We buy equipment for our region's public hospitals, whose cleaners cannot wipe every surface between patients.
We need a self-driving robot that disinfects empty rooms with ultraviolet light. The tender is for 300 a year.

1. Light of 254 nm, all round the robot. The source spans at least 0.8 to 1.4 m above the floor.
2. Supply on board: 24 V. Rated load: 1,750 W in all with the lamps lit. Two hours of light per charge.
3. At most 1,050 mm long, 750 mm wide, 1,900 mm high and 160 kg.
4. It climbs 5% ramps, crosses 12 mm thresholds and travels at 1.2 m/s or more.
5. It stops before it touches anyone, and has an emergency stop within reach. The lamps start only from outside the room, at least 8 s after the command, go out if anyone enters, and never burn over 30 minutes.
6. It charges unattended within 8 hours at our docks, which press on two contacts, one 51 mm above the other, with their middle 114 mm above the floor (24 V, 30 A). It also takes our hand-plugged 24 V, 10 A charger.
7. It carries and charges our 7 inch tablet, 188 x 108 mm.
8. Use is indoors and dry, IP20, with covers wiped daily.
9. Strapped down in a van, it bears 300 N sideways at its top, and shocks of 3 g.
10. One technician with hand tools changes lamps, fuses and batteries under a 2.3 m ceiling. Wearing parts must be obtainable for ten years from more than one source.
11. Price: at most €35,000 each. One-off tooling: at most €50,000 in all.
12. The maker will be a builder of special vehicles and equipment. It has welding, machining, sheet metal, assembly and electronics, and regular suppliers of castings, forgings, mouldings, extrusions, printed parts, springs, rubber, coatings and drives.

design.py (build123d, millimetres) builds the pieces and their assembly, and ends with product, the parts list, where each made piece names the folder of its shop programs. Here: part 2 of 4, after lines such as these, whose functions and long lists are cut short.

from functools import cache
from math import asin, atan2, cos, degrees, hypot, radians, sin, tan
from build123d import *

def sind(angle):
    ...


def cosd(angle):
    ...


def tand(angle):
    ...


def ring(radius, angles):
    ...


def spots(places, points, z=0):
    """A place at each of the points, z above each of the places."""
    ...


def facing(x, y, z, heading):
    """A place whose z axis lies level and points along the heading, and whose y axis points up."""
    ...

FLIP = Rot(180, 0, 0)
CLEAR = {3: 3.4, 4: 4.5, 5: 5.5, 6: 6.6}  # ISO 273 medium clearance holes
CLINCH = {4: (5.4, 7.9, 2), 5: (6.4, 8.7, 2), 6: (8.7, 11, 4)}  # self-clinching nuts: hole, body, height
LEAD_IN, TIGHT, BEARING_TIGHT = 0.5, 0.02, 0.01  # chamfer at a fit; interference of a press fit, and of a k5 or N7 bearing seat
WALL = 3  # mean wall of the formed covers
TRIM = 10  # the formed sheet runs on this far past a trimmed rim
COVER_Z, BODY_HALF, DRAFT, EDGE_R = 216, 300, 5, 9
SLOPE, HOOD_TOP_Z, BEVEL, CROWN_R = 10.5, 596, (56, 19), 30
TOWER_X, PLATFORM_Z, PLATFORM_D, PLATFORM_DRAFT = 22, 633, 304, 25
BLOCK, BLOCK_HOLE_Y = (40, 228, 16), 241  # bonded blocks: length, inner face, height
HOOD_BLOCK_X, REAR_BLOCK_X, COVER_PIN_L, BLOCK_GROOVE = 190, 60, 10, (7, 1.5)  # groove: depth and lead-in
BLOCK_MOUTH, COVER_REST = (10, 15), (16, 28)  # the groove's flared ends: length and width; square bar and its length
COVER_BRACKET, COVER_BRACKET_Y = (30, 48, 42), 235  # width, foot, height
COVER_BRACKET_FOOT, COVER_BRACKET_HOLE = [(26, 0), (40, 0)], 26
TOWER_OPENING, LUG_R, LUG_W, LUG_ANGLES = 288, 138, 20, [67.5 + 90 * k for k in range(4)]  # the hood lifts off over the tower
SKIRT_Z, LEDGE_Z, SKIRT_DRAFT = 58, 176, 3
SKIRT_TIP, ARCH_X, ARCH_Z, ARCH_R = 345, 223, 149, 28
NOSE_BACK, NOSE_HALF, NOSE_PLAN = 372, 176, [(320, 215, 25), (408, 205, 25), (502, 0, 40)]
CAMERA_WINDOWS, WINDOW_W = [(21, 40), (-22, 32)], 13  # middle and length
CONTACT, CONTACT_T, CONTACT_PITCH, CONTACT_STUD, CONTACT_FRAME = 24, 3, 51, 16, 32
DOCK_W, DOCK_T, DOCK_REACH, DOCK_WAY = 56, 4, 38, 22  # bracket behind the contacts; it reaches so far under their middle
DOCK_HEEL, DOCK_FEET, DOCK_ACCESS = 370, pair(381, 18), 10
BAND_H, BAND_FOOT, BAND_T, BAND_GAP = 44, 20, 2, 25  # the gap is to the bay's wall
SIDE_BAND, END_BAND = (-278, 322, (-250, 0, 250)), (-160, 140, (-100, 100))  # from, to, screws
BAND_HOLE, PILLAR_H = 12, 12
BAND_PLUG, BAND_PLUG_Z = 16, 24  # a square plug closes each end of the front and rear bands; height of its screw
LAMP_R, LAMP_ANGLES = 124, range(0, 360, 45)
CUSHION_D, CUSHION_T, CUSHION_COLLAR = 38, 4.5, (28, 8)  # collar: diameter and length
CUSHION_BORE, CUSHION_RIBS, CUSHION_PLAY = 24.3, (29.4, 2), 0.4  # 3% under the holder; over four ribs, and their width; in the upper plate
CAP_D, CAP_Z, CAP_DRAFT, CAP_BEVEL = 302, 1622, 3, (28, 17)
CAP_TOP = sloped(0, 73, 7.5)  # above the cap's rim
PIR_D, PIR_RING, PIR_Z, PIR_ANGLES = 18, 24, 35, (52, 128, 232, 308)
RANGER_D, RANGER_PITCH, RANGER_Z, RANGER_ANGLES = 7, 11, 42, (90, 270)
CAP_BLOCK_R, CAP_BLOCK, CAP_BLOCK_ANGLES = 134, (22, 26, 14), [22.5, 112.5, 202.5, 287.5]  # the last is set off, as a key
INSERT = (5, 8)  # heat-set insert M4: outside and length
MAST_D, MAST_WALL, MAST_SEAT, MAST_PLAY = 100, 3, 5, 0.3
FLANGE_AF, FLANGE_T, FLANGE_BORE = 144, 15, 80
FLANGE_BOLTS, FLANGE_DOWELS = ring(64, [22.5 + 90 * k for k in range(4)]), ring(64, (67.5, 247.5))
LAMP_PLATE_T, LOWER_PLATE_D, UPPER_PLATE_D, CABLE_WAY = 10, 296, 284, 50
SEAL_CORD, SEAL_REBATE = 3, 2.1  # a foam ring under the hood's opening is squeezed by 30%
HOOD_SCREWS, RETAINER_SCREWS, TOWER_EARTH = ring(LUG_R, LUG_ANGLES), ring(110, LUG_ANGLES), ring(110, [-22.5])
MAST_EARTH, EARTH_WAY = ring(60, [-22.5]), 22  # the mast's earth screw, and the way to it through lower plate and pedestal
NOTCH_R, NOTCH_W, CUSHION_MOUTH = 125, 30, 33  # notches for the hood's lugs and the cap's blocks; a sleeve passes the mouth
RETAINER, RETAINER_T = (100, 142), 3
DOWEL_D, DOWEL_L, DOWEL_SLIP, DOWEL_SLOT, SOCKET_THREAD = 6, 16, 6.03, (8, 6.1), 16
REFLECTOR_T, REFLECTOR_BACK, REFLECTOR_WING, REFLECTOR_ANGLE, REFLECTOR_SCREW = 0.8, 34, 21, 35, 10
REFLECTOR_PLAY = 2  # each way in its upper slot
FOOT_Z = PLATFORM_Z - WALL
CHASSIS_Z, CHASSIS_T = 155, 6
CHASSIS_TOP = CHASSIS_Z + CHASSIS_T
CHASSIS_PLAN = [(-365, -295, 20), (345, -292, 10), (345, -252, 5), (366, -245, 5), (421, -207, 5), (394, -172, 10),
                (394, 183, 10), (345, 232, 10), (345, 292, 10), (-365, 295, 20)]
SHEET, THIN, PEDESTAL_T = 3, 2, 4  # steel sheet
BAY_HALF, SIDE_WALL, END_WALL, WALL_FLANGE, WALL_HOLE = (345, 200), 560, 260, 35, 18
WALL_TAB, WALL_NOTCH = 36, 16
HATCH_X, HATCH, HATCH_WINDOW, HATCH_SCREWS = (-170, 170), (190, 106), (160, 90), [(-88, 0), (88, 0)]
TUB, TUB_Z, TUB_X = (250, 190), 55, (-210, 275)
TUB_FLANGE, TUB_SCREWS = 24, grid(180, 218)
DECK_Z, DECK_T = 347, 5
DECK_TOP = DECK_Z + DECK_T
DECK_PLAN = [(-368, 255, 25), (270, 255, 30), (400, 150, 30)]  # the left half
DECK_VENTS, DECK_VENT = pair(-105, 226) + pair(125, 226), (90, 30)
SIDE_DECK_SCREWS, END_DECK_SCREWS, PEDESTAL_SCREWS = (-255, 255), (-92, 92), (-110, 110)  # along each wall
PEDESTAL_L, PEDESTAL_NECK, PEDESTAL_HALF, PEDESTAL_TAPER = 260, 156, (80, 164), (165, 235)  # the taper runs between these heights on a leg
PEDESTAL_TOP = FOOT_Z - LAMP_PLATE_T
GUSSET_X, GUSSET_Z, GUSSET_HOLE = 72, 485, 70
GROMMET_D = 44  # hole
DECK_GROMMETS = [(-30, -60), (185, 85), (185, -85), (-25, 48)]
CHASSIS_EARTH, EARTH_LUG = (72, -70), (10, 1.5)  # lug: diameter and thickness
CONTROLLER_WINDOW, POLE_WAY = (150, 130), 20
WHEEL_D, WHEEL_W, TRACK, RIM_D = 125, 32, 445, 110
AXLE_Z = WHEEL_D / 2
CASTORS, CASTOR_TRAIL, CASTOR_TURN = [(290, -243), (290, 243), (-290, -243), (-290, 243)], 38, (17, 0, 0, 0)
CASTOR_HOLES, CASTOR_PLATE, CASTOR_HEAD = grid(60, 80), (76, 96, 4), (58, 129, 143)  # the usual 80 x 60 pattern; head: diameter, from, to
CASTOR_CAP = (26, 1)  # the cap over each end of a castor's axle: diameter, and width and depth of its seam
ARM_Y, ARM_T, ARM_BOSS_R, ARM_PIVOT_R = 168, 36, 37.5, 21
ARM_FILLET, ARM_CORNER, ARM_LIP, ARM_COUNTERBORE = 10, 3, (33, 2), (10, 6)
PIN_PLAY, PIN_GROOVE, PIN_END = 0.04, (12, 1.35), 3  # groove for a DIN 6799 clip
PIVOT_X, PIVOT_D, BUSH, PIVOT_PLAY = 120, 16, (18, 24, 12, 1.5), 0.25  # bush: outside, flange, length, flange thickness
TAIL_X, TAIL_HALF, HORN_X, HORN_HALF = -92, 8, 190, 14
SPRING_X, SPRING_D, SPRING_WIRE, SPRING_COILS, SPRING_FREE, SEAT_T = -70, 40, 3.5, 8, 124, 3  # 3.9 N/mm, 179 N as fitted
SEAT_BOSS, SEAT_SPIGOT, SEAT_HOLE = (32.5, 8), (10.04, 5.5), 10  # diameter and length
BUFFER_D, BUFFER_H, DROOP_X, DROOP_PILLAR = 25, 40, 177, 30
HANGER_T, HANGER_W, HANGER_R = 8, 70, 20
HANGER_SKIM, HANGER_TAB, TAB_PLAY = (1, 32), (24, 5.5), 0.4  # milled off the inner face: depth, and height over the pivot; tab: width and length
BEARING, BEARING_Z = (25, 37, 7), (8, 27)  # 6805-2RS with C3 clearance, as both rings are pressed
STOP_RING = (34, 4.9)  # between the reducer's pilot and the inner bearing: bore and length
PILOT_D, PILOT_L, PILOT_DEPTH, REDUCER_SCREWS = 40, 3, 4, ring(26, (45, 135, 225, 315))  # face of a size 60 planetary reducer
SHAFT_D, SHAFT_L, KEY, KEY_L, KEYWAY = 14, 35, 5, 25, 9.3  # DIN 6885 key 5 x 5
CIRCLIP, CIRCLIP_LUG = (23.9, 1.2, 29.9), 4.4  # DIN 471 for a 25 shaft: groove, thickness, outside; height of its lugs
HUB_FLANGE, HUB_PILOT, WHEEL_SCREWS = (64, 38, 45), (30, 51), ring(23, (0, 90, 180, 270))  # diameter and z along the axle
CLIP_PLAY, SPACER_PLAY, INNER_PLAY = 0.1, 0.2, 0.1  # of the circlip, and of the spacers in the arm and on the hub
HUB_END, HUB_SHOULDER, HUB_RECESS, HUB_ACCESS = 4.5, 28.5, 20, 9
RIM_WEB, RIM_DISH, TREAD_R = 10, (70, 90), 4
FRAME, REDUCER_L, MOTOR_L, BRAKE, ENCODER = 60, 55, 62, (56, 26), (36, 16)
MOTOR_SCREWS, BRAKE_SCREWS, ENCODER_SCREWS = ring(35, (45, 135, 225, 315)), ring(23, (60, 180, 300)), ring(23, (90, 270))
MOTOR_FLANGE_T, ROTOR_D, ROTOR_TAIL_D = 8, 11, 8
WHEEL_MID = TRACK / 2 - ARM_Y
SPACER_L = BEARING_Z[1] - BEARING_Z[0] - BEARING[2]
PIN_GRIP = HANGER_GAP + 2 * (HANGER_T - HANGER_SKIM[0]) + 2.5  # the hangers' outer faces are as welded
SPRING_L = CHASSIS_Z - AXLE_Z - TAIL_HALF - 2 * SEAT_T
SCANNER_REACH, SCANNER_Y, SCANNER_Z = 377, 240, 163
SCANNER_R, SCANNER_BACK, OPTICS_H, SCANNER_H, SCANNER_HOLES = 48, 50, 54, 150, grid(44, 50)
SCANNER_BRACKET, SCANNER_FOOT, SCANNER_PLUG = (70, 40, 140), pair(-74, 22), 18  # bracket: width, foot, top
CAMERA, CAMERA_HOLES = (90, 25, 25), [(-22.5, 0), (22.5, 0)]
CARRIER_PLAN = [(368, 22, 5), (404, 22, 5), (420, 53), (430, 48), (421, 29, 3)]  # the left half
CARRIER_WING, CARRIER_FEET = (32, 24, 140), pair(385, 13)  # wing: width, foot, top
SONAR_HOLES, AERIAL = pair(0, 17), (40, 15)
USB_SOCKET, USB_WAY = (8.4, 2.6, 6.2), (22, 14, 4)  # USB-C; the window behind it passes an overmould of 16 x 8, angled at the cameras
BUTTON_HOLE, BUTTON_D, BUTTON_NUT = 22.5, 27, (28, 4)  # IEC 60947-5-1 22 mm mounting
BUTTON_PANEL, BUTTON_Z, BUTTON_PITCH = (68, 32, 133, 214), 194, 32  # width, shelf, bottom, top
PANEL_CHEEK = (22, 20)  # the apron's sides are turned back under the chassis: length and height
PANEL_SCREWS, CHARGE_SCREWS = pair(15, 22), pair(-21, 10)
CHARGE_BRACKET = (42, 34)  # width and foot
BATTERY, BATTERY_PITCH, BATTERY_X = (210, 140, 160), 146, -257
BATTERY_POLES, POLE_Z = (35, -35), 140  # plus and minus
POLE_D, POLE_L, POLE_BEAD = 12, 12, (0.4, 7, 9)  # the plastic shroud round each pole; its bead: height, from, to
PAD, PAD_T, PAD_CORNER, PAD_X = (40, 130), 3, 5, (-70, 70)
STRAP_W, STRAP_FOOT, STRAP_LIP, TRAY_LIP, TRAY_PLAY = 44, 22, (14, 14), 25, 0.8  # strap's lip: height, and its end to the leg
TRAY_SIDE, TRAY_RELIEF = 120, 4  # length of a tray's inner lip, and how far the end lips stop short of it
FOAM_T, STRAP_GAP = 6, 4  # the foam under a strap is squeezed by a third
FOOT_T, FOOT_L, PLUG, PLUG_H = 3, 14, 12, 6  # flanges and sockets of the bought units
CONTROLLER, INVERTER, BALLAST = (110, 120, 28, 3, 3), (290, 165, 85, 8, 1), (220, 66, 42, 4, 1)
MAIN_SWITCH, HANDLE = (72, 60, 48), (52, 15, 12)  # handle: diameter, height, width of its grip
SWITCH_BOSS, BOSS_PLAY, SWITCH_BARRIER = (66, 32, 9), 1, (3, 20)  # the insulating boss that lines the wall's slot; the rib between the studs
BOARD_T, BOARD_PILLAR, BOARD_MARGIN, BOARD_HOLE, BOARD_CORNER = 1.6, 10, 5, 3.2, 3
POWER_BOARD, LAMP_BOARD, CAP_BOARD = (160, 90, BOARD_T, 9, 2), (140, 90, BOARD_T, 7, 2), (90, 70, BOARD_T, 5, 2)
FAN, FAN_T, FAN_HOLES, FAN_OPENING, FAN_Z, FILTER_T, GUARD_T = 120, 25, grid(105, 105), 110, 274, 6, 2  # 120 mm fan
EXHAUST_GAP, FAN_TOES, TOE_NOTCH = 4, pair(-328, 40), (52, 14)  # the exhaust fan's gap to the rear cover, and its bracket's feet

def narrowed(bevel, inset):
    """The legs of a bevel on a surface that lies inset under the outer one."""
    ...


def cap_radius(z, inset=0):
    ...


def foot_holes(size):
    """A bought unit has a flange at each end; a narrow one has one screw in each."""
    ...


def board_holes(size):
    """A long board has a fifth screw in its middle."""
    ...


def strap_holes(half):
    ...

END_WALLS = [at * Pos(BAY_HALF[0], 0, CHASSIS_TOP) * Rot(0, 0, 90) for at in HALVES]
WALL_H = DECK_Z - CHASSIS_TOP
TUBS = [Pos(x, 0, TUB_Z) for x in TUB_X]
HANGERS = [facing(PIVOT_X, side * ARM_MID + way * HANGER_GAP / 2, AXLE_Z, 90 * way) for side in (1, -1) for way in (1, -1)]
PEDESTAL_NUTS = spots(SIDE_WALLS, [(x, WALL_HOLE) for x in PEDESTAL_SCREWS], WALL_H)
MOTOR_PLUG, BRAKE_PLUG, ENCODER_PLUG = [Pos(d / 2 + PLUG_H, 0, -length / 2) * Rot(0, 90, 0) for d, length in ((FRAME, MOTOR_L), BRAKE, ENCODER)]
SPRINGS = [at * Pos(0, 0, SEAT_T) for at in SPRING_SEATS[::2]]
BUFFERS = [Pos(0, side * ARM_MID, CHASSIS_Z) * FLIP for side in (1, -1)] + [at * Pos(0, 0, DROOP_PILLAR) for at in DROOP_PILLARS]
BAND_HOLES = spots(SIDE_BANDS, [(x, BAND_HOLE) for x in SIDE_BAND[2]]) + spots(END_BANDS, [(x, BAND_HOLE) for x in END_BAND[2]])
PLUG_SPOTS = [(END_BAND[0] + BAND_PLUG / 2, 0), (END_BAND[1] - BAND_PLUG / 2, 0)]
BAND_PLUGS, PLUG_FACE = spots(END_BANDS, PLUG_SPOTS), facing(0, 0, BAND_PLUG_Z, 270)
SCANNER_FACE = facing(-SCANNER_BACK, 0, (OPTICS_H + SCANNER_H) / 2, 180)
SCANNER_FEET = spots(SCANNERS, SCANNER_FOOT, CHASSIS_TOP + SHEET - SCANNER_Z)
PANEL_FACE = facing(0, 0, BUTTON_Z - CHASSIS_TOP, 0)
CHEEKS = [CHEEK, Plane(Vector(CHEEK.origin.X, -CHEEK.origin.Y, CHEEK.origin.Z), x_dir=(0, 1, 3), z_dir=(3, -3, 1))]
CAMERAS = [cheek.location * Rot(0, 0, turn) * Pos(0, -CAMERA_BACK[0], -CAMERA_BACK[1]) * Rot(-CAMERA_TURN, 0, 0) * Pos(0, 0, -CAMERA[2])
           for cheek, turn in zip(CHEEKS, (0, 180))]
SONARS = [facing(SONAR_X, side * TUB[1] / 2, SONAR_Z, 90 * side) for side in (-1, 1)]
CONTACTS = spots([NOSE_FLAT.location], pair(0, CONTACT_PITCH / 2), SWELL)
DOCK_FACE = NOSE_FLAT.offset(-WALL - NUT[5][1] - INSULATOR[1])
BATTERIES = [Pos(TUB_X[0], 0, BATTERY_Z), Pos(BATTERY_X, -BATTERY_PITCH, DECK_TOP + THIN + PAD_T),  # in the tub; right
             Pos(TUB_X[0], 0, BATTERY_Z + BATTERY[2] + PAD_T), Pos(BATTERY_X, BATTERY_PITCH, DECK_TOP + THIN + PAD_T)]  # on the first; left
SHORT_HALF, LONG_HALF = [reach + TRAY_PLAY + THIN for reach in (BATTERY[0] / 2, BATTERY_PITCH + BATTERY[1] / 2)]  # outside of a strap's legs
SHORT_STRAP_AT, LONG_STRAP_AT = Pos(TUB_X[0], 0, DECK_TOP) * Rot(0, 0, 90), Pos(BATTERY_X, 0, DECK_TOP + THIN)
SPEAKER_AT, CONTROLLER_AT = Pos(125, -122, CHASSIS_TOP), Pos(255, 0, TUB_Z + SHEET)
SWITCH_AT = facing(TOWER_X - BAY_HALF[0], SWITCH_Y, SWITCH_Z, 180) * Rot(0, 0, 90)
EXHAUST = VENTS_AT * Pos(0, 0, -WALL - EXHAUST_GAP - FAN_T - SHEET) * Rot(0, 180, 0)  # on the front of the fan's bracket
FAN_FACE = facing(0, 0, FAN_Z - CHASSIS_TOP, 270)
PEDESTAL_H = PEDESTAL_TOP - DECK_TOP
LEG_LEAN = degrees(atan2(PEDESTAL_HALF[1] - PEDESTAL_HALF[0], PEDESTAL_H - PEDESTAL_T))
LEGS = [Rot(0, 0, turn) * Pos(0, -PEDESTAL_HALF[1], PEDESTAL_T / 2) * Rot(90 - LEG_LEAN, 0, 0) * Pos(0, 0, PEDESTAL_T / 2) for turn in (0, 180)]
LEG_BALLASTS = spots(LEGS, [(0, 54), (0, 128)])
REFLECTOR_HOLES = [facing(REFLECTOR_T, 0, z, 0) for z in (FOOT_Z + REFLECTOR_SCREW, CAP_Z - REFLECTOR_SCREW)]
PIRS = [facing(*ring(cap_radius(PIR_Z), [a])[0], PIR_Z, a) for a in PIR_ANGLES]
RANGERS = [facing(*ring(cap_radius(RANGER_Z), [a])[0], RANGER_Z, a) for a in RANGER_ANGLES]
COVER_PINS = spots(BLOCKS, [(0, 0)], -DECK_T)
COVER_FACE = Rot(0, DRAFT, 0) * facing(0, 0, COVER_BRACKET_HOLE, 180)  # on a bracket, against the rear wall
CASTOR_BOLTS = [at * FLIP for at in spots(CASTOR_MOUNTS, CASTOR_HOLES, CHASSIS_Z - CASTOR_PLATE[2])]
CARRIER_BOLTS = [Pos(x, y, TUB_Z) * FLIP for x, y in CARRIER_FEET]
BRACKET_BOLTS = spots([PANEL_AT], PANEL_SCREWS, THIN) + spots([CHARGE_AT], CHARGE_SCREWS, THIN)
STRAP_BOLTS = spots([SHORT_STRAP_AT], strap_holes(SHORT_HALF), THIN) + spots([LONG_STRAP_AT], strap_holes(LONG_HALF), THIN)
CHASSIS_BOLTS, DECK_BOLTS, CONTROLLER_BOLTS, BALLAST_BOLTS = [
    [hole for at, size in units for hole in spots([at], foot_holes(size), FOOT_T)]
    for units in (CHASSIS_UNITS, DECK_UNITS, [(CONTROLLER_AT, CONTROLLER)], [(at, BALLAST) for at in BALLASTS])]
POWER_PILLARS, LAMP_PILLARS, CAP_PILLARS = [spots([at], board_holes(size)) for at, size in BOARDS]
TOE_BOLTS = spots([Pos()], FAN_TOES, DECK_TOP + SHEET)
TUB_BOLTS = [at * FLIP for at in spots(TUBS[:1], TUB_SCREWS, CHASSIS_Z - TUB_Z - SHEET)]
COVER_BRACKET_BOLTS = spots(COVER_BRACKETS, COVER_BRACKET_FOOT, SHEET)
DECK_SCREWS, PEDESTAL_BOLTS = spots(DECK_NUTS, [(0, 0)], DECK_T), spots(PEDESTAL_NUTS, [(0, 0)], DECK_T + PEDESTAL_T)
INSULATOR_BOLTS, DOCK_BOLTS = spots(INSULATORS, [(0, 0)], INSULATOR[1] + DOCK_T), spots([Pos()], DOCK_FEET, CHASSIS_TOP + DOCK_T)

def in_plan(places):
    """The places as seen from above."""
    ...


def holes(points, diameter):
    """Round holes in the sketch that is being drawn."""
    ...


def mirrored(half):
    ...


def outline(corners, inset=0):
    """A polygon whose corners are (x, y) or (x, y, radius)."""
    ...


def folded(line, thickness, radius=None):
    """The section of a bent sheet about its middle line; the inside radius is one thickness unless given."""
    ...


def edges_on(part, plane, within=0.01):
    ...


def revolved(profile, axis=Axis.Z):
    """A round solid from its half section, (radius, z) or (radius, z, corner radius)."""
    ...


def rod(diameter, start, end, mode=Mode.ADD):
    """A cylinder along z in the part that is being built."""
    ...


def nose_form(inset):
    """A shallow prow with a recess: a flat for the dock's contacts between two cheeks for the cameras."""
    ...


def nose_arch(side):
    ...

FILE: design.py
def make_nose_panel():
    with BuildPart() as nose:
        add(nose_form(0))
        add(nose_form(WALL), mode=Mode.SUBTRACT)
        with Locations((NOSE_BACK, 0, SKIRT_Z)):
            Box(200, 2 * NOSE_HALF, 200, align=(Align.MIN, Align.CENTER, Align.MIN), mode=Mode.INTERSECT)
        for side in (1, -1):
            extrude(Plane.YZ.offset(NOSE_BACK) * nose_arch(side), 200, mode=Mode.SUBTRACT)
        with BuildSketch(*CHEEKS):
            for middle, length in CAMERA_WINDOWS:
                with Locations((middle, 0)):
                    SlotOverall(length, WINDOW_W)
        extrude(amount=WALL + 1, both=True, mode=Mode.SUBTRACT)
        with Locations(*CONTACTS):
            Hole(CLEAR[5] / 2, 2 * WALL)
        with Locations(*[at for at in BAND_HOLES if at.position.X > SKIRT_TIP]):
            Hole(CLEAR[4] / 2, 2 * WALL)
        with Locations(*[(x, y, LEDGE_Z) for x, y in DOCK_FEET]):
            Hole(DOCK_ACCESS / 2, 2 * WALL)  # way in for the dock bracket's screws, under the light band
    return nose.part


@cache
def make_contact_frame():
    with BuildPart() as frame:
        with BuildSketch():
            RectangleRounded(CONTACT_FRAME, CONTACT_FRAME, 3)
            RectangleRounded(CONTACT + 0.6, CONTACT + 0.6, 1.5, mode=Mode.SUBTRACT)
        extrude(amount=CONTACT_T)
    return frame.part


def cap_form(inset):
    top, (wide, high) = CAP_TOP.offset(-inset), narrowed(CAP_BEVEL, inset)
    with BuildPart() as form:
        with BuildSketch(Plane.XY.offset(-TRIM)):
            Circle(cap_radius(-TRIM, inset))
        extrude(amount=120, taper=CAP_DRAFT)
        split(bisect_by=top, keep=Keep.BOTTOM)
        crown = form.faces().filter_by(GeomType.PLANE).sort_by(Axis.Z)[-1]
        chamfer(crown.edges(), wide, high, reference=crown)
        fillet(edges_on(form.part, top.offset(-high), 3), EDGE_R - inset)
        fillet(edges_on(form.part, top), CROWN_R - inset)
    return form.part


def ranger_holes():
    return spots(RANGERS, [(-RANGER_PITCH / 2, 0), (RANGER_PITCH / 2, 0)])


def make_cap():
    with BuildPart() as cap:
        add(cap_form(0))
        add(cap_form(WALL), mode=Mode.SUBTRACT)
        split(bisect_by=Plane.XY)
        with Locations(*PIRS):
            Cylinder(PIR_D / 2, 4 * WALL, mode=Mode.SUBTRACT)
        with Locations(*ranger_holes()):
            Cylinder(RANGER_D / 2, 4 * WALL, mode=Mode.SUBTRACT)
    return cap.part


def block_section():
    """The cover block from the groove for its pin out to the leaning wall that it is bonded to."""
    inner, height, half, (depth, lead_in) = BLOCK[1] - BLOCK_HOLE_Y, BLOCK[2], CLEAR[6] / 2, BLOCK_GROOVE
    wall = BODY_HALF - WALL / cosd(DRAFT) - (DECK_TOP - COVER_Z) * tand(DRAFT) - BLOCK_HOLE_Y - 0.1
    groove = [(half + lead_in, 0), (half, lead_in), (half, depth)]
    return [(inner, 0), *[(-y, z) for y, z in groove], *groove[::-1], (wall, 0), (wall - height * tand(DRAFT), height), (inner, height)]


def make_cover_block():
    with BuildPart() as block:
        extrude(Plane.YZ * outline(block_section()), BLOCK[0] / 2, both=True)
        for end in (1, -1):
            extrude(outline(mirrored([(end * (BLOCK[0] / 2 - BLOCK_MOUTH[0]), CLEAR[6] / 2), (end * BLOCK[0] / 2, BLOCK_MOUTH[1] / 2)])),
                    BLOCK_GROOVE[0], mode=Mode.SUBTRACT)
    return block.part


@cache
def make_cover_rest():
    """Bonded inside the rear wall: the cover's tail lies on its brackets until the screws are in."""
    side, length = COVER_REST
    with BuildPart() as rest:
        Box(length, side, side, align=(Align.CENTER, Align.MIN, Align.MAX))
    return rest.part


def make_cover_bracket():
    """An angle on the deck's rear corner; its upright leans with the rear wall."""
    width, foot, height = COVER_BRACKET
    low, middle = SHEET / 2, SHEET / 2 / cosd(DRAFT)
    with BuildPart() as bracket:
        extrude(Plane.XZ * folded([(foot, low), (middle + low * tand(DRAFT), low), (middle + height * tand(DRAFT), height)], SHEET), width / 2, both=True)
        with Locations(COVER_FACE):
            Hole(CLINCH[5][0] / 2, SHEET)
        with Locations(*COVER_BRACKET_FOOT):
            Hole(CLEAR[4] / 2)
    return bracket.part


def make_cap_block():
    depth, width, height = CAP_BLOCK
    with BuildPart() as block:
        with Locations((-CAP_BLOCK_R, 0, 0)):
            Cone(cap_radius(LAMP_PLATE_T, WALL + 0.1), cap_radius(LAMP_PLATE_T + height, WALL + 0.1), height,
                 align=(Align.CENTER, Align.CENTER, Align.MIN), rotation=(0, 0, 180))
        with Locations((depth / 2 - 7, 0, height / 2)):
            Box(depth, width, height, mode=Mode.INTERSECT)
        Hole(INSERT[0] / 2)
    return block.part


def band_section():
    """An opal angle: the upright glows, the foot is screwed down with the skirt."""
    return [(0, 0), (BAND_FOOT, 0), (BAND_FOOT, BAND_T), (BAND_T, BAND_T), (BAND_T, BAND_H), (0, BAND_H)]


def diffuser(start, end, screws, plugs=()):
    with BuildPart() as band:
        extrude(Plane.YZ.offset(start) * outline(band_section()), end - start)
        with Locations(*[(x, BAND_HOLE) for x in screws]):
            Hole(CLEAR[4] / 2)
        for plug in plugs:
            with Locations(Pos(plug) * PLUG_FACE):
                Hole(CLEAR[4] / 2, BAND_T)
    return band.part


def make_side_diffuser():
    return diffuser(*SIDE_BAND)


def make_end_diffuser():
    return diffuser(*END_BAND, PLUG_SPOTS)


@cache
def make_band_plug():
    with BuildPart() as plug:
        with Locations((0, BAND_T, BAND_T)):
            Box(BAND_PLUG, BAND_PLUG, BAND_H - BAND_T, align=(Align.CENTER, Align.MIN, Align.MIN))
        with Locations(PLUG_FACE):
            Hole(4 / 2)
    return plug.part


# Chassis, bay, deck and pedestal

def battery_window():
    """The two middle batteries and their shrouded poles go down through deck and chassis."""
    with BuildSketch() as window:
        with Locations(*in_plan(BATTERIES[:1])):
            RectangleRounded(BATTERY[0] + 2 * TRAY_PLAY, BATTERY[1] + 2 * TRAY_PLAY, 4)
            with Locations(*[(BATTERY[0] / 2, y) for y in BATTERY_POLES]):
                SlotOverall(2 * POLE_L + POLE_WAY, POLE_WAY)
    return window.sketch


def make_chassis():
    with BuildPart() as chassis:
        with BuildSketch(Plane.XY.offset(CHASSIS_Z)):
            add(outline(CHASSIS_PLAN))
            add(battery_window(), mode=Mode.SUBTRACT)
            with Locations(*in_plan(spots(HANGERS, [(0, 0)], HANGER_T / 2 - HANGER_SKIM[0]))):
                Rectangle(HANGER_TAB[0] + TAB_PLAY, HANGER_T + TAB_PLAY, mode=Mode.SUBTRACT)
            with Locations(*in_plan([CONTROLLER_AT])):
                RectangleRounded(*CONTROLLER_WINDOW, 12, mode=Mode.SUBTRACT)
            holes(in_plan(SPRINGS), SEAT_HOLE)
            holes(in_plan(CASTOR_BOLTS + BUFFERS), 6)
            holes(in_plan(SCANNER_FEET + DOCK_BOLTS + TUB_BOLTS) + [CHASSIS_EARTH], 5)
            holes(in_plan(CHASSIS_BOLTS + BAND_HOLES + BRACKET_BOLTS), 4)
            holes(in_plan(POWER_PILLARS), 3)
        extrude(amount=CHASSIS_T)
    return chassis.part


def hanger_blank():
    top, (tab, tab_l) = CHASSIS_Z - AXLE_Z, HANGER_TAB
    half = [(HANGER_R, -HANGER_R, HANGER_R), (HANGER_W / 2, top), (tab / 2, top), (tab / 2, top + tab_l)]
    with BuildPart() as blank:
        with BuildSketch(Plane.XY.offset(-HANGER_SKIM[0])):
            add(outline(half + [(-x, *rest) for x, *rest in half[::-1]]))
            holes([(0, 0)], PIVOT_D)
        extrude(amount=HANGER_T)
    return blank.part


@cache
def make_hanger():
    """A lug, tabbed into the chassis; each pair is milled to its gap and reamed in line after welding."""
    with BuildPart() as hanger:
        add(hanger_blank())
        with Locations((0, HANGER_SKIM[1])):
            Box(HANGER_W, HANGER_W, HANGER_T, align=(Align.CENTER, Align.MAX, Align.MAX), mode=Mode.SUBTRACT)
    return hanger.part


def tub_section(flange=0):
    leg, floor, top = (TUB[1] - SHEET) / 2, SHEET / 2, CHASSIS_Z - TUB_Z
    side = [(leg, floor), (leg, top - floor), (TUB[1] / 2 + flange, top - floor)] if flange else [(leg, floor), (leg, top)]
    return Plane.YZ * folded([(-y, z) for y, z in side[::-1]] + side, SHEET)


def make_battery_tub():
    with BuildPart() as tub:
        extrude(tub_section(TUB_FLANGE), TUB[0] / 2, both=True)
        with Locations(*TUB_SCREWS):
            Hole(CLEAR[5] / 2)
    return tub.part


def make_front_tub():
    with BuildPart() as tub:
        extrude(tub_section(), TUB[0] / 2, both=True)
        for places, diameter in ((CONTROLLER_BOLTS, CLINCH[4][0]), (CARRIER_BOLTS, CLEAR[4])):
            with Locations(*[(x - TUB_X[1], y) for x, y in in_plan(places)]):
                Hole(diameter / 2)
        with BuildSketch(*[TUBS[1].inverse() * at for at in SONARS]):
            RectangleRounded(*USB_WAY)
            with Locations(*SONAR_HOLES):
                Circle(3 / 2)
        extrude(amount=-SHEET, mode=Mode.SUBTRACT)
    return tub.part


def wall_section():
    middle, top = SHEET / 2, WALL_H - SHEET / 2
    return Plane.YZ * folded([(middle, 0), (middle, top), (WALL_FLANGE, top)], SHEET)


@cache
def make_side_wall():
    with BuildPart() as wall:
        extrude(wall_section(), SIDE_WALL / 2, both=True)
        for thread, places in ((5, SIDE_DECK_SCREWS), (6, PEDESTAL_SCREWS)):
            with Locations(*[(x, WALL_HOLE, WALL_H) for x in places]):
                Hole(CLINCH[thread][0] / 2, SHEET)
        with Locations(FAN_FACE):
            Hole(FAN_OPENING / 2, SHEET)
            with Locations(*FAN_HOLES):
                Hole(CLEAR[4] / 2, SHEET)
        with BuildSketch(*spots([FAN_FACE], [(x, 0) for x in HATCH_X])):
            RectangleRounded(*HATCH_WINDOW, 10)
            with Locations(*HATCH_SCREWS):
                Circle(3 / 2)
        extrude(amount=-SHEET, mode=Mode.SUBTRACT)
    return wall.part


@cache
def make_hatch():
    """Closes a window through which the bay's units and the power board are changed."""
    with BuildPart() as hatch:
        with BuildSketch():
            RectangleRounded(*HATCH, 6)
            holes(HATCH_SCREWS, CLEAR[3])
        extrude(amount=THIN)
    return hatch.part


@cache
def make_end_wall():
    with BuildPart() as wall:
        extrude(wall_section(), END_WALL / 2, both=True)
        with BuildSketch(Plane.XZ):  # the flange is left as two tabs for the deck's nuts
            with Locations((0, WALL_H)):
                Rectangle(END_WALL, 2 * WALL_NOTCH)
            with Locations(*[(x, WALL_H) for x in END_DECK_SCREWS]):
                Rectangle(WALL_TAB, 2 * WALL_NOTCH, mode=Mode.SUBTRACT)
        extrude(amount=WALL_FLANGE, both=True, mode=Mode.SUBTRACT)
        with Locations(*[(x, WALL_HOLE, WALL_H) for x in END_DECK_SCREWS]):
            Hole(CLINCH[5][0] / 2, SHEET)
        with BuildSketch(END_WALLS[1].inverse() * SWITCH_AT):  # the rear one carries the main switch
            SlotOverall(*[side + 2 * BOSS_PLAY for side in SWITCH_BOSS[:2]])
            with Locations(*foot_holes(MAIN_SWITCH)):
                Circle(4 / 2)
        extrude(amount=-SHEET, mode=Mode.SUBTRACT)
    return wall.part


def make_deck():
    with BuildPart() as deck:
        with BuildSketch(Plane.XY.offset(DECK_Z)):
            add(outline(mirrored(DECK_PLAN)))
            add(battery_window(), mode=Mode.SUBTRACT)
            with Locations(*DECK_VENTS):
                SlotOverall(*DECK_VENT, mode=Mode.SUBTRACT)
            holes(DECK_GROMMETS, GROMMET_D)
            holes(in_plan(PEDESTAL_NUTS), CLEAR[6])
            holes(in_plan(COVER_PINS), DOWEL_D - TIGHT)
            holes(in_plan(STRAP_BOLTS), 5)
            holes(in_plan(DECK_BOLTS + COVER_BRACKET_BOLTS + TOE_BOLTS), 4)
            holes(in_plan(LAMP_PILLARS), 3)
        extrude(amount=DECK_T)
        with Locations(*DECK_SCREWS):
            CounterSinkHole(CLEAR[5] / 2, 1.12 * 5, DECK_T, counter_sink_angle=90)  # ISO 10642 head
    return deck.part


def make_pedestal():
    """A splayed hat that carries the mast; its legs spread the ballasts' heat."""
    (neck, foot), low, high = PEDESTAL_HALF, PEDESTAL_T / 2, PEDESTAL_H - PEDESTAL_T / 2
    half = [(BAY_HALF[1], low), (foot, low), (neck, high)]
    wide, narrow = PEDESTAL_L / 2, PEDESTAL_NECK / 2
    with BuildPart() as pedestal:
        extrude(Plane.YZ * folded([(-y, z) for y, z in half] + half[::-1], PEDESTAL_T), wide, both=True)
        with BuildSketch(*LEGS):
            for side in (1, -1):
                add(outline([(side * wide, PEDESTAL_TAPER[0]), (side * narrow, PEDESTAL_TAPER[1], 20),
                             (side * narrow, 2 * PEDESTAL_H), (side * wide, 2 * PEDESTAL_H)]))
        extrude(amount=neck + 10, both=True, mode=Mode.SUBTRACT)
        with Locations((0, 0, PEDESTAL_H)):
            Hole(CABLE_WAY / 2, PEDESTAL_T)
            with Locations(*FLANGE_BOLTS):
                Hole(CLINCH[6][0] / 2, PEDESTAL_T)
            with Locations(*MAST_EARTH):
                Hole(EARTH_WAY / 2, PEDESTAL_T)
        with Locations(*[(x - TOWER_X, y, PEDESTAL_T) for x, y in in_plan(PEDESTAL_NUTS)]):
            Hole(CLEAR[6] / 2, PEDESTAL_T)
        with Locations(*spots(LEG_BALLASTS, foot_holes(BALLAST))):
            Hole(4 / 2, PEDESTAL_T + 1)
    return pedestal.part


@cache
def make_gusset():
    low, top, clip = GUSSET_Z - DECK_TOP, PEDESTAL_H - PEDESTAL_T, 2 * PEDESTAL_T

    def leg(z):
        return PEDESTAL_HALF[1] - (z - PEDESTAL_T / 2) * tand(LEG_LEAN) - PEDESTAL_T / 2 / cosd(LEG_LEAN)

    half = [(leg(low), low), (leg(top - clip), top - clip), (leg(top) - clip, top)]
    with BuildPart() as gusset:
        with BuildSketch():
            add(outline(half + [(-y, z) for y, z in half[::-1]]))
            holes([(0, (low + top) / 2)], GUSSET_HOLE)
        extrude(amount=PEDESTAL_T)
    return gusset.part


# Battery holders and brackets

@cache
def make_battery_tray():
    """Lips at both ends and on the inner side; the long strap's screws go through its tongue."""
    lip, inner, low = BATTERY[0] / 2 + TRAY_PLAY + THIN / 2, BATTERY_PITCH - BATTERY[1] / 2, THIN / 2
    side = inner - TRAY_PLAY - THIN / 2
    with BuildPart() as tray:
        extrude(Plane.XZ.offset(-LONG_HALF) * folded([(-lip, TRAY_LIP), (-lip, low), (lip, low), (lip, TRAY_LIP)], THIN), LONG_HALF - inner - TRAY_RELIEF)
        extrude(Plane.YZ * folded([(side, TRAY_LIP), (side, low), (BATTERY_PITCH, low)], THIN), TRAY_SIDE / 2, both=True)
        with BuildSketch():
            with Locations((0, LONG_HALF)):
                RectangleRounded(STRAP_W, 2 * STRAP_FOOT, 4)
            holes([(x, y) for x, y in strap_holes(LONG_HALF) if y > 0], CLEAR[5])
        extrude(amount=THIN)
    return tray.part


def strap(half, foot_z, battery, lips=False):
    leg, low, high = half - THIN / 2, THIN / 2, battery.position.Z + BATTERY[2] + STRAP_GAP + THIN / 2 - foot_z
    side = [(half + STRAP_FOOT, low), (leg, low), (leg, high)]
    with BuildPart() as hat:
        extrude(Plane.YZ * folded([(-y, z) for y, z in side] + side[::-1], THIN), STRAP_W / 2, both=True)
        if lips:
            edge, top = STRAP_W / 2 + 1.5 * THIN, high + STRAP_LIP[0]
            extrude(Plane.XZ * folded([(-edge, top), (-edge, high), (edge, high), (edge, top)], THIN), half - STRAP_LIP[1], both=True)
        with Locations(*strap_holes(half)):
            Hole(CLEAR[5] / 2)
    return hat.part


def make_short_strap():
    return strap(SHORT_HALF, SHORT_STRAP_AT.position.Z, BATTERIES[2])


def make_long_strap():
    """Spans the two outer batteries; its lips stiffen it."""
    return strap(LONG_HALF, LONG_STRAP_AT.position.Z, BATTERIES[1], lips=True)


@cache
def padding(thickness):
    with BuildPart() as pad:
        with BuildSketch():
            RectangleRounded(*PAD, PAD_CORNER)
        extrude(amount=thickness)
    return pad.part


def make_battery_pad():
    return padding(PAD_T)


def make_strap_foam():
    return padding(FOAM_T)


@cache
def make_scanner_bracket():
    width, foot, top = SCANNER_BRACKET
    back, floor = -SCANNER_BACK - SHEET / 2, CHASSIS_TOP - SCANNER_Z + SHEET / 2
    with BuildPart() as bracket:
        extrude(Plane.XZ * folded([(-SCANNER_BACK - foot, floor), (back, floor), (back, top)], SHEET), width / 2, both=True)
        with Locations(*SCANNER_FOOT):
            Hole(CLEAR[5] / 2)
        with Locations(SCANNER_FACE):
            Hole(SCANNER_PLUG / 2)
            with Locations(*SCANNER_HOLES):
                Hole(CLEAR[5] / 2)
    return bracket.part


def make_button_panel():
    """A step at the front right corner: the riser takes two buttons, the apron guards the castor."""
    width, shelf, bottom, top = BUTTON_PANEL
    half, side, back = THIN / 2, width / 2 + 1.5 * THIN, shelf - PANEL_CHEEK[0]
    with BuildPart() as panel:
        extrude(Plane.XZ * folded([(-half, top - CHASSIS_TOP), (-half, half), (shelf - half, half), (shelf - half, bottom - CHASSIS_TOP)], THIN),
                width / 2, both=True)
        extrude(Plane.XY.offset(bottom - CHASSIS_TOP) * folded(mirrored([(back, side), (shelf - half, side)]), THIN), PANEL_CHEEK[1], dir=(0, 0, 1))
        with Locations(*spots([PANEL_FACE], [(-BUTTON_PITCH / 2, 0), (BUTTON_PITCH / 2, 0)])):
            Hole(BUTTON_HOLE / 2, THIN)
        with Locations(*PANEL_SCREWS):
            Hole(CLEAR[4] / 2)
    return panel.part


def make_charge_bracket():
    width, foot = CHARGE_BRACKET
    with BuildPart() as bracket:
        extrude(Plane.XZ * folded([(-foot, THIN / 2), (-THIN / 2, THIN / 2), (-THIN / 2, BUTTON_PANEL[3] - CHASSIS_TOP)], THIN), width / 2, both=True)
        with Locations(PANEL_FACE):
            Hole(BUTTON_HOLE / 2, THIN)
        with Locations(*CHARGE_SCREWS):
            Hole(CLEAR[4] / 2)
    return bracket.part

def make_camera_carrier():
    """A chevron on the front tub's floor, with a wing bent up behind each camera."""
    width, foot, top = CARRIER_WING
    floor = TUB_Z + SHEET
    with BuildPart() as carrier:
        extrude(Plane.XY.offset(floor) * outline(mirrored(CARRIER_PLAN)), SHEET, dir=(0, 0, 1))
        for at in CAMERAS:
            middle, look = (at * Pos(0, 0, -SHEET / 2)).position, at.z_axis.direction
            slant, low = look.Z / hypot(look.X, look.Y), floor + SHEET / 2
            root = (middle.Z - low) * slant
            section = folded([((middle.Z - top) * slant, top), (root, low), (root + foot, low)], SHEET)
            extrude(Plane((middle.X, middle.Y, 0), x_dir=(look.X, look.Y, 0), z_dir=(look.Y, -look.X, 0)) * section, width / 2, both=True)
        with BuildSketch(*CAMERAS):
            RectangleRounded(*USB_WAY)
            with Locations(*CAMERA_HOLES):
                Circle(CLEAR[3] / 2)
        extrude(amount=SHEET + 1, both=True, mode=Mode.SUBTRACT)
        with Locations(*CARRIER_FEET):
            Hole(CLINCH[4][0] / 2)
    return carrier.part


def make_dock_bracket():
    """Takes the push of docking from the contacts' insulators to the chassis."""
    middle, level = DOCK_FACE.offset(-DOCK_T / 2), CHASSIS_TOP + DOCK_T / 2
    tip = middle.from_local_coords((0, -DOCK_REACH))
    with BuildPart() as bracket:
        extrude(Plane.XZ * folded([(DOCK_HEEL, level), (tip.X - (level - tip.Z) * tand(SKIRT_DRAFT), level), (tip.X, tip.Z)], DOCK_T), DOCK_W / 2, both=True)
        with Locations(DOCK_FACE):
            Hole(DOCK_WAY / 2, DOCK_T)
        with Locations(*INSULATOR_BOLTS, *DOCK_BOLTS):
            Hole(CLEAR[5] / 2, DOCK_T)
    return bracket.part


def make_fan_bracket():
    """Leans with the rear cover and holds the exhaust fan behind its slots; the short strap's foot lies between its toes."""
    top, low = (EXHAUST * Pos(0, FAN / 2, -SHEET / 2)).position, DECK_TOP + SHEET / 2
    heel = top.X - (top.Z - low) * tand(DRAFT)
    with BuildPart() as bracket:
        extrude(Plane.XZ * folded([(FAN_TOES[0][0] + 8, low), (heel, low), (top.X, top.Z)], SHEET), FAN / 2, both=True)
        with Locations((heel, 0, DECK_TOP)):
            Box(FAN, TOE_NOTCH[0], 2 * TOE_NOTCH[1], rotation=(0, DRAFT, 0), mode=Mode.SUBTRACT)
        with Locations(EXHAUST):
            Hole(FAN_OPENING / 2, SHEET)
            with Locations(*FAN_HOLES):
                Hole(CLEAR[4] / 2, SHEET)
        with Locations(*TOE_BOLTS):
            Hole(CLEAR[4] / 2, SHEET)
    return bracket.part


@cache
def make_dock_pad():
    with BuildPart() as pad:
        with BuildSketch():
            RectangleRounded(CONTACT, CONTACT, 1.5)
            holes([(0, 0)], 5 - TIGHT)
        extrude(amount=CONTACT_T)
    return pad.part


def board(size):
    with BuildPart() as laminate:
        with BuildSketch():
            RectangleRounded(size[0], size[1], BOARD_CORNER)
            holes(board_holes(size), BOARD_HOLE)
        extrude(amount=BOARD_T)
    return laminate.part


def make_power_board():
    return board(POWER_BOARD)


def make_lamp_board():
    return board(LAMP_BOARD)


def make_cap_board():
    return board(CAP_BOARD)


# Drive units: z runs outward along the axle from the swing arm's inner face

def arm_outline():
    lean = degrees(asin((ARM_BOSS_R - ARM_PIVOT_R) / PIVOT_X))
    with BuildSketch() as plan:
        Circle(ARM_BOSS_R)
        with Locations((PIVOT_X, 0)):
            Circle(ARM_PIVOT_R)
        add(outline(mirrored([(x + r * sind(lean), r * cosd(lean)) for x, r in ((0, ARM_BOSS_R), (PIVOT_X, ARM_PIVOT_R))])))
        add(outline(mirrored([(TAIL_X, TAIL_HALF, ARM_CORNER), (0, TAIL_HALF)])))
        add(outline(mirrored([(PIVOT_X, HORN_HALF), (HORN_X, HORN_HALF, ARM_CORNER)])))
        fillet([v for v in plan.vertices() if -ARM_BOSS_R < v.X < -ARM_BOSS_R / 2 and abs(v.Y) > 1
                or PIVOT_X + ARM_PIVOT_R / 2 < v.X < PIVOT_X + ARM_PIVOT_R], ARM_FILLET)
    return plan.sketch


@cache
def make_swing_arm():
    with BuildPart() as arm:
        extrude(arm_outline(), ARM_T)
        rod(ARM_LIP[0], 0, ARM_T, Mode.SUBTRACT)
        rod(PILOT_D, 0, PILOT_DEPTH, Mode.SUBTRACT)
        rod(BEARING[1] - BEARING_TIGHT, 0, ARM_T - ARM_LIP[1], Mode.SUBTRACT)
        with Locations((PIVOT_X, 0)):
            Hole(BUSH[0] / 2)
        chamfer([e for e in arm.edges().filter_by(GeomType.CIRCLE) if e.is_closed and not 0.1 < e.center().Z < ARM_T - 0.1], LEAD_IN)
        with Locations(*[(x, y, ARM_T) for x, y in REDUCER_SCREWS]):
            CounterBoreHole(CLEAR[5] / 2, ARM_COUNTERBORE[0] / 2, ARM_COUNTERBORE[1])
        with Locations(Pos(SPRING_X, 0, ARM_T / 2) * Rot(90, 0, 0)):
            Hole(SEAT_HOLE / 2)
    return arm.part


def hub_section():
    """Half the hub's outside, from its inner end."""
    seat, groove, (flange, flange_from, flange_to), (pilot, end) = (BEARING[0] + BEARING_TIGHT) / 2, CIRCLIP[0] / 2, HUB_FLANGE, HUB_PILOT
    spigot, groove_from, c = pilot / 2 - 0.02, BEARING_Z[0] - CIRCLIP[1] - CLIP_PLAY, LEAD_IN
    shoulder = BEARING_Z[1] + BEARING[2]
    return [(seat - c, HUB_END), (seat, HUB_END + c), (seat, groove_from), (groove, groove_from), (groove, BEARING_Z[0]), (seat, BEARING_Z[0]),
            (seat, shoulder), (HUB_SHOULDER / 2, shoulder), (HUB_SHOULDER / 2, flange_from),
            (flange / 2 - c, flange_from), (flange / 2, flange_from + c),
            (flange / 2, flange_to - c), (flange / 2 - c, flange_to), (spigot, flange_to), (spigot, end - c), (spigot - c, end)]


@cache
def make_hub():
    bore, recess = SHAFT_D / 2, HUB_RECESS / 2
    with BuildPart() as hub:
        revolve(Plane.XZ * outline(hub_section() + [(recess, HUB_PILOT[1]), (recess, HUB_FLANGE[1]), (bore, HUB_FLANGE[1]),
                                                    (bore, HUB_END + LEAD_IN), (bore + LEAD_IN, HUB_END)]))
        Box(KEYWAY, KEY, HUB_FLANGE[1], align=(Align.MIN, Align.CENTER, Align.MIN), mode=Mode.SUBTRACT)
        with Locations(*WHEEL_SCREWS):
            Hole(6 / 2)
        with Locations(*REDUCER_SCREWS):
            Hole(HUB_ACCESS / 2)  # way in for the reducer's screws
    return hub.part


def rim_section():
    """Half the rim about the wheel's middle plane, from the bore round by the inner side."""
    bore, outside, half, web = HUB_PILOT[0] / 2, RIM_D / 2, WHEEL_W / 2, HUB_FLANGE[2] - WHEEL_MID
    inner, outer = RIM_DISH[0] / 2, RIM_DISH[1] / 2
    return [(bore, web + LEAD_IN), (bore + LEAD_IN, web), (inner, web), (inner, -half), (outside, -half), (outside, half),
            (outer + RIM_WEB / 2, half), (outer - RIM_WEB / 2, web + RIM_WEB), (bore, web + RIM_WEB)]


@cache
def make_rim():
    with BuildPart() as rim:
        revolve(Plane.XZ * outline(rim_section()))
        with Locations(*WHEEL_SCREWS):
            Hole(CLEAR[6] / 2)
    return rim.part


@cache
def make_tread():
    half = WHEEL_W / 2
    return revolved([(RIM_D / 2, -half), (WHEEL_D / 2, -half, TREAD_R), (WHEEL_D / 2, half, TREAD_R), (RIM_D / 2, half)])


@cache
def make_pivot_pin():
    end = PIN_GRIP / 2 + PIN_GROOVE[1] + PIN_END
    with BuildPart() as pin:
        rod(PIVOT_D - PIN_PLAY, -end, end)
        chamfer(pin.edges().filter_by(GeomType.CIRCLE), LEAD_IN)
        with BuildSketch(Plane.XY.offset(PIN_GRIP / 2), Plane.XY.offset(-PIN_GRIP / 2 - PIN_GROOVE[1])):
            Circle(PIVOT_D)
            holes([(0, 0)], PIN_GROOVE[0])
        extrude(amount=PIN_GROOVE[1], mode=Mode.SUBTRACT)
    return pin.part


@cache
def make_spring_seat():
    with BuildPart() as seat:
        rod(SEAT_SPIGOT[0], -SEAT_SPIGOT[1], 0)
        rod(SPRING_D, 0, SEAT_T)
        rod(SEAT_BOSS[0], SEAT_T, SEAT_T + SEAT_BOSS[1])
        chamfer([edge for k in (0, -1) for edge in seat.edges().group_by(Axis.Z)[k]], 2 * LEAD_IN)
    return seat.part


def tube(outside, inside, start, end):
    with BuildPart() as piece:
        rod(outside, start, end)
        rod(inside, start, end, Mode.SUBTRACT)
    return piece.part


@cache
def make_bearing_spacer():
    return tube(BEARING[1] - SPACER_PLAY, ARM_LIP[0], 0, SPACER_L)


@cache
def make_inner_spacer():
    """Stands between the bearings' inner rings, so that the force of pressing the hub in passes no balls."""
    return tube(HUB_SHOULDER, BEARING[0] + INNER_PLAY, 0, SPACER_L)


@cache
def make_stop_ring():
    """Closes the bearings' outer rings in, and clears the lugs of the hub's circlip."""
    return tube(BEARING[1] - SPACER_PLAY, STOP_RING[0], 0, STOP_RING[1])


@cache
def make_spring():
    return tube(SPRING_D, SPRING_D - 2 * SPRING_WIRE, 0, SPRING_L)


# Tower

def make_mast():
    return tube(MAST_D, MAST_D - 2 * MAST_WALL, FOOT_Z + FLANGE_T - MAST_SEAT, CAP_Z - FLANGE_T + MAST_SEAT)


def dowel_slot():
    x, y = FLANGE_DOWELS[1]
    with BuildSketch() as slot:
        with Locations((x, y)):
            SlotOverall(*DOWEL_SLOT, rotation=degrees(atan2(y, x)))
    return slot.sketch


@cache
def make_mast_flange():
    """One dowel has a round hole and the other a slot, by which the welding fixture also lines up the two flanges."""
    with BuildPart() as flange:
        with BuildSketch():
            RegularPolygon(FLANGE_AF / 2, len(LAMP_ANGLES), major_radius=False, rotation=22.5)
            holes([(0, 0)], FLANGE_BORE)
            holes(FLANGE_BOLTS, CLEAR[6])
            holes(FLANGE_DOWELS[:1], DOWEL_SLIP)
            holes(MAST_EARTH, 5)
            add(dowel_slot(), mode=Mode.SUBTRACT)
        extrude(amount=FLANGE_T)
        rod(MAST_D + MAST_PLAY, FLANGE_T - MAST_SEAT, FLANGE_T, Mode.SUBTRACT)
        with Locations(*[facing(*ring(FLANGE_AF / 2, [a])[0], REFLECTOR_SCREW, a) for a in LAMP_ANGLES]):
            Hole(4 / 2, 9)
    return flange.part


def lower_blank():
    with BuildPart() as plate:
        with BuildSketch(Plane.XY.offset(PEDESTAL_TOP)):
            Circle(LOWER_PLATE_D / 2)
            holes([(0, 0)], CABLE_WAY)
            holes(ring(LAMP_R, LAMP_ANGLES), SOCKET_THREAD)
            holes(FLANGE_BOLTS, CLEAR[6])
            holes(FLANGE_DOWELS, DOWEL_D - TIGHT)
            holes(HOOD_SCREWS + TOWER_EARTH, 5)
            holes(MAST_EARTH, EARTH_WAY)
        extrude(amount=LAMP_PLATE_T)
    return plate.part


def make_lower_plate():
    """The floor of the well round the lamps: a rebate in its rim takes the seal.

    The mast's flange seats dry; a bead of silicone runs round it and round each holder."""
    with BuildPart() as plate:
        add(lower_blank())
        with BuildSketch(Plane.XY.offset(FOOT_Z)):
            Circle(LOWER_PLATE_D / 2)
            holes([(0, 0)], TOWER_OPENING)
        extrude(amount=-SEAL_REBATE, mode=Mode.SUBTRACT)
    return plate.part


def notches(radius, angles):
    """Notches in the rim of the sketch that is being drawn."""
    with Locations(*[Rot(0, 0, a) * Pos(radius, 0) for a in angles]):
        RectangleRounded(2 * (radius - NOTCH_R), NOTCH_W, 2, mode=Mode.SUBTRACT)


def make_upper_plate():
    with BuildPart() as plate:
        with BuildSketch(Plane.XY.offset(CAP_Z)):
            Circle(UPPER_PLATE_D / 2)
            holes([(0, 0)], CABLE_WAY)
            with PolarLocations(LAMP_R + CUSHION_D / 2, len(LAMP_ANGLES)):  # lamp and sleeve go in and out sideways
                Rectangle(CUSHION_D, CUSHION_MOUTH, mode=Mode.SUBTRACT)
            holes(ring(LAMP_R, LAMP_ANGLES), CUSHION_D + CUSHION_PLAY)
            notches(UPPER_PLATE_D / 2, LUG_ANGLES)
            holes([(x, -y) for x, y in FLANGE_BOLTS], 6)
            holes([(x, -y) for x, y in FLANGE_DOWELS], DOWEL_D - TIGHT)
            holes(RETAINER_SCREWS, 5)
            holes(ring(CAP_BLOCK_R, CAP_BLOCK_ANGLES), CLEAR[4])
        extrude(amount=LAMP_PLATE_T)
    return plate.part


def make_retainer():
    """Holds the upper cushions in, and stands just over the lamps so that their pins stay plugged in."""
    with BuildPart() as retainer:
        with BuildSketch():
            Circle(RETAINER[1])
            holes([(0, 0)], 2 * RETAINER[0])
            holes(RETAINER_SCREWS, CLEAR[5])
            notches(RETAINER[1], CAP_BLOCK_ANGLES)
        extrude(amount=RETAINER_T)
    return retainer.part


@cache
def make_reflector():
    """A shallow mirror channel behind each lamp; eight close into a column."""
    middle, back = REFLECTOR_T / 2, REFLECTOR_BACK / 2
    tip = (middle + REFLECTOR_WING * sind(REFLECTOR_ANGLE), back + REFLECTOR_WING * cosd(REFLECTOR_ANGLE))
    start = FOOT_Z + 0.5
    with BuildPart() as channel:
        extrude(Plane.XY.offset(start) * folded(mirrored([tip, (middle, back)]), REFLECTOR_T, 2 * REFLECTOR_T), CAP_Z - REFLECTOR_PLAY - start, dir=(0, 0, 1))
        with Locations(REFLECTOR_HOLES[0]):
            Hole(CLEAR[4] / 2)
        with BuildSketch(REFLECTOR_HOLES[1]):
            SlotCenterToCenter(2 * REFLECTOR_PLAY, CLEAR[4], rotation=90)
        extrude(amount=-REFLECTOR_T, mode=Mode.SUBTRACT)
    return channel.part


@cache
def make_cushion():
    """A silicone bush that grips the holder or the lamp's cap; the sleeve slides over the ribs of its collar."""
    (collar, length), (ribs, width) = CUSHION_COLLAR, CUSHION_RIBS
    with BuildPart() as cushion:
        rod(CUSHION_D, 0, CUSHION_T)
        with BuildSketch(Plane.XY.offset(CUSHION_T)):
            Circle(collar / 2)
            with PolarLocations((ribs - width) / 2, 4):
                Circle(width / 2)
        extrude(amount=length)
        Hole(CUSHION_BORE / 2)
    return cushion.part


# Bought drive parts

@cache
def make_reducer_case():
    with BuildPart() as case:
        rod(FRAME, 0, 12 - REDUCER_L)
        rod(PILOT_D - 0.03, 0, PILOT_L)
        with BuildSketch(Plane.XY.offset(-REDUCER_L)):
            RectangleRounded(FRAME, FRAME, 4)
            holes(MOTOR_SCREWS, 5)
        extrude(amount=12)
        rod(44, -5, -REDUCER_L, Mode.SUBTRACT)  # ring gear
        rod(50, 3 - REDUCER_L, -REDUCER_L, Mode.SUBTRACT)  # the motor's pilot
        rod(17.1, PILOT_L, -5, Mode.SUBTRACT)
        with Locations(*REDUCER_SCREWS):
            Hole(5 / 2, 12)
    return case.part


@cache
def make_reducer_output():
    with BuildPart() as output:
        rod(43.8, -5.1, -32)  # planet carriers
        rod(17, -5.1, 4)
        rod(SHAFT_D - 0.02, 4, SHAFT_L)
        chamfer(output.edges().sort_by(Axis.Z)[-1], LEAD_IN)
        rod(10.1, -18, -32, Mode.SUBTRACT)
        extrude(key_section(KEY - TIGHT), KEY, mode=Mode.SUBTRACT)
    return output.part


@cache
def make_reducer_input():
    with BuildPart() as pinion:
        rod(10, -18.1, -32.1)  # sun
        rod(26, -32.1, 5 - REDUCER_L)
        rod(ROTOR_D - TIGHT, 21 - REDUCER_L, -REDUCER_L, Mode.SUBTRACT)
    return pinion.part


def key_section(width=KEY):
    with BuildSketch(Plane.YZ.offset(KEYWAY - 0.3 - KEY)) as section:
        with Locations((0, BEARING_Z[0] + KEY_L / 2)):
            SlotOverall(KEY_L, width, rotation=90)
    return section.sketch


@cache
def make_key():
    with BuildPart() as key:
        extrude(key_section(), KEY)
    return key.part


@cache
def make_motor_case():
    with BuildPart() as case:
        with BuildSketch():
            RectangleRounded(FRAME, FRAME, 4)
            holes(MOTOR_SCREWS, CLEAR[5])
        extrude(amount=-MOTOR_FLANGE_T)
        rod(49.97, 0, 2.5)
        rod(FRAME - 2, 0, -MOTOR_L)
        with Locations(MOTOR_PLUG):
            Box(PLUG, PLUG, PLUG, align=(Align.CENTER, Align.CENTER, Align.MAX))
        rod(31, -MOTOR_FLANGE_T, 10 - MOTOR_L, Mode.SUBTRACT)  # stator bore
        rod(ROTOR_D + 0.1, 2.5, -MOTOR_L, Mode.SUBTRACT)
        with Locations(*[Pos(x, y, -MOTOR_L) * FLIP for x, y in BRAKE_SCREWS]):
            Hole(4 / 2, 10)
    return case.part


@cache
def make_rotor():
    with BuildPart() as rotor:
        rod(ROTOR_D, 20, -MOTOR_L)
        rod(30, -MOTOR_FLANGE_T - 0.1, 10.1 - MOTOR_L)  # magnets
        rod(ROTOR_TAIL_D, -MOTOR_L, -MOTOR_L - BRAKE[1] - ENCODER[1] + 4)
    return rotor.part


@cache
def make_brake():
    with BuildPart() as brake:
        rod(BRAKE[0], 0, -BRAKE[1])
        with Locations(BRAKE_PLUG):
            Box(PLUG - 4, PLUG - 4, PLUG, align=(Align.CENTER, Align.CENTER, Align.MAX))
        rod(37, -2, -8, Mode.SUBTRACT)  # between armature and end plate
        rod(ROTOR_D + 3, 0, -BRAKE[1], Mode.SUBTRACT)
        with Locations(*BRAKE_SCREWS):
            Hole(CLEAR[4] / 2)
        with Locations(*[Pos(x, y, -BRAKE[1]) * FLIP for x, y in ENCODER_SCREWS]):
            Hole(3 / 2, 8)
    return brake.part


@cache
def make_brake_disc():
    return tube(36, ROTOR_TAIL_D - TIGHT, -2.1, -7.9)


@cache
def make_encoder():
    with BuildPart() as encoder:
        with BuildSketch():
            SlotCenterPoint((0, 0), ENCODER_SCREWS[0], 8)
            holes(ENCODER_SCREWS, CLEAR[3])
        extrude(amount=-FOOT_T)
        rod(ENCODER[0], 0, -ENCODER[1])
        with Locations(ENCODER_PLUG):
            Box(PLUG - 4, PLUG - 4, PLUG - 4, align=(Align.CENTER, Align.CENTER, Align.MAX))
        rod(27, -4, -8, Mode.SUBTRACT)
        rod(ROTOR_TAIL_D + 1, 0, 2 - ENCODER[1], Mode.SUBTRACT)
    return encoder.part


@cache
def make_code_disc():
    return tube(26, ROTOR_TAIL_D + 0.03, -4.5, -7.5)


@cache
def make_inner_ring():
    return tube(28.8, BEARING[0], 0, BEARING[2])


@cache
def make_outer_ring():
    return tube(BEARING[1], 29, 0, BEARING[2])


@cache
def make_bush():
    outside, flange, length, thickness = BUSH
    outside += 2 * TIGHT
    return revolved([(PIVOT_D / 2, thickness - length), (outside / 2, thickness - length), (outside / 2, 0), (flange / 2, 0),
                     (flange / 2, thickness), (PIVOT_D / 2, thickness)])


def clip(inside, thickness, outside, gap):
    with BuildPart() as spring:
        with BuildSketch():
            Circle(outside / 2)
            holes([(0, 0)], inside)
            Rectangle(outside, gap, align=(Align.MIN, Align.CENTER), mode=Mode.SUBTRACT)
        extrude(amount=thickness)
    return spring.part


@cache
def make_circlip():
    groove, thickness, outside = CIRCLIP
    with BuildPart() as circlip:
        add(clip(groove, thickness, outside, 2))
        with BuildSketch():
            with Locations(*ring((groove + CIRCLIP_LUG) / 2, (-14, 14))):
                Circle(CIRCLIP_LUG / 2 - 0.01)
        extrude(amount=thickness)
        with Locations(*ring((groove + CIRCLIP_LUG) / 2, (-14, 14))):
            Hole(1)
    return circlip.part


@cache
def make_pin_clip():
    return clip(PIN_GROOVE[0], 1.3, 23, 10.5)


@cache
def make_buffer():
    return revolved([(0, -CHASSIS_T), (3, -CHASSIS_T), (3, 0), (BUFFER_D / 2, 0), (BUFFER_D / 2, BUFFER_H), (0, BUFFER_H)])


@cache
def make_castor_mount():
    with BuildPart() as mount:
        with BuildSketch(Plane.XY.offset(CHASSIS_Z)):
            RectangleRounded(*CASTOR_PLATE[:2], 8)
            holes(CASTOR_HOLES, CLEAR[6])
        extrude(amount=-CASTOR_PLATE[2])
        rod(CASTOR_HEAD[0] - 4, CASTOR_HEAD[2] + 0.2, CHASSIS_Z)
        rod(16, CASTOR_HEAD[1] + 4, CHASSIS_Z)  # king pin
    return mount.part


@cache
def make_castor_fork():
    """A moulded housing whose two legs sweep back from the head to round caps on the axle."""
    (head, low, top), axle, half = CASTOR_HEAD, -CASTOR_TRAIL, WHEEL_W / 2 + 8
    with BuildPart() as fork:
        with BuildSketch(Plane.XZ):
            add(outline([(head / 2, top), (head / 2, low - 12), (axle + 24, low - 18, 22), (axle + 17, AXLE_Z), (axle - 17, AXLE_Z),
                         (axle - 17, low - 12, 50), (-head / 2 + 10, top)]))
            with Locations((axle, AXLE_Z)):
                Circle(17)
        extrude(amount=half, both=True)
        with BuildSketch():
            with Locations((axle, 0)):
                SlotCenterToCenter(2 * CASTOR_TRAIL, head)
        extrude(amount=top, mode=Mode.INTERSECT)
        with Locations(Pos(axle, 0, AXLE_Z) * Rot(90, 0, 0)):
            Cylinder(WHEEL_D / 2 + 3, WHEEL_W + 3, mode=Mode.SUBTRACT)
        with Locations((0, 0, low)):
            Box(2 * head, WHEEL_W + 3, low, align=(Align.CENTER, Align.CENTER, Align.MAX), mode=Mode.SUBTRACT)
        with Locations(Pos(axle, 0, AXLE_Z) * Rot(90, 0, 0)):
            Cylinder(6, 2 * half)
        with BuildSketch(*[facing(axle, side * half, AXLE_Z, 90 * side) for side in (1, -1)]):
            Circle(CASTOR_CAP[0] / 2 + CASTOR_CAP[1])
            Circle(CASTOR_CAP[0] / 2, mode=Mode.SUBTRACT)
        extrude(amount=-CASTOR_CAP[1], mode=Mode.SUBTRACT)
        rod(16.1, low + 3.8, top, Mode.SUBTRACT)
    return fork.part


@cache
def make_castor_wheel():
    rim, half = WHEEL_D / 2, WHEEL_W / 2
    side = [(6.05, half + 1.3), (14, half + 1.3), (50, half - 0.5), (50, half - 2), (52, half - 2), (52, half), (rim, half - 1, 8)]
    return revolved(side + [(r, -z, *corner) for r, z, *corner in side[::-1]])


# Bought sensors, buttons and lamps

@cache
def make_scanner():
    """Hangs upside down, so that its window lies in the slot."""
    with BuildPart() as scanner:
        with BuildSketch(Plane.XY.offset(OPTICS_H)):
            add(outline(mirrored([(-SCANNER_BACK, SCANNER_R, 6), (SCANNER_R, SCANNER_R, SCANNER_R - 2)])))
        extrude(amount=SCANNER_H - OPTICS_H)
        with Locations(SCANNER_FACE):
            Cylinder(SCANNER_PLUG / 2 - 2, 2 * PLUG)
            with Locations(*SCANNER_HOLES):
                Hole(5 / 2, 10)
    return scanner.part
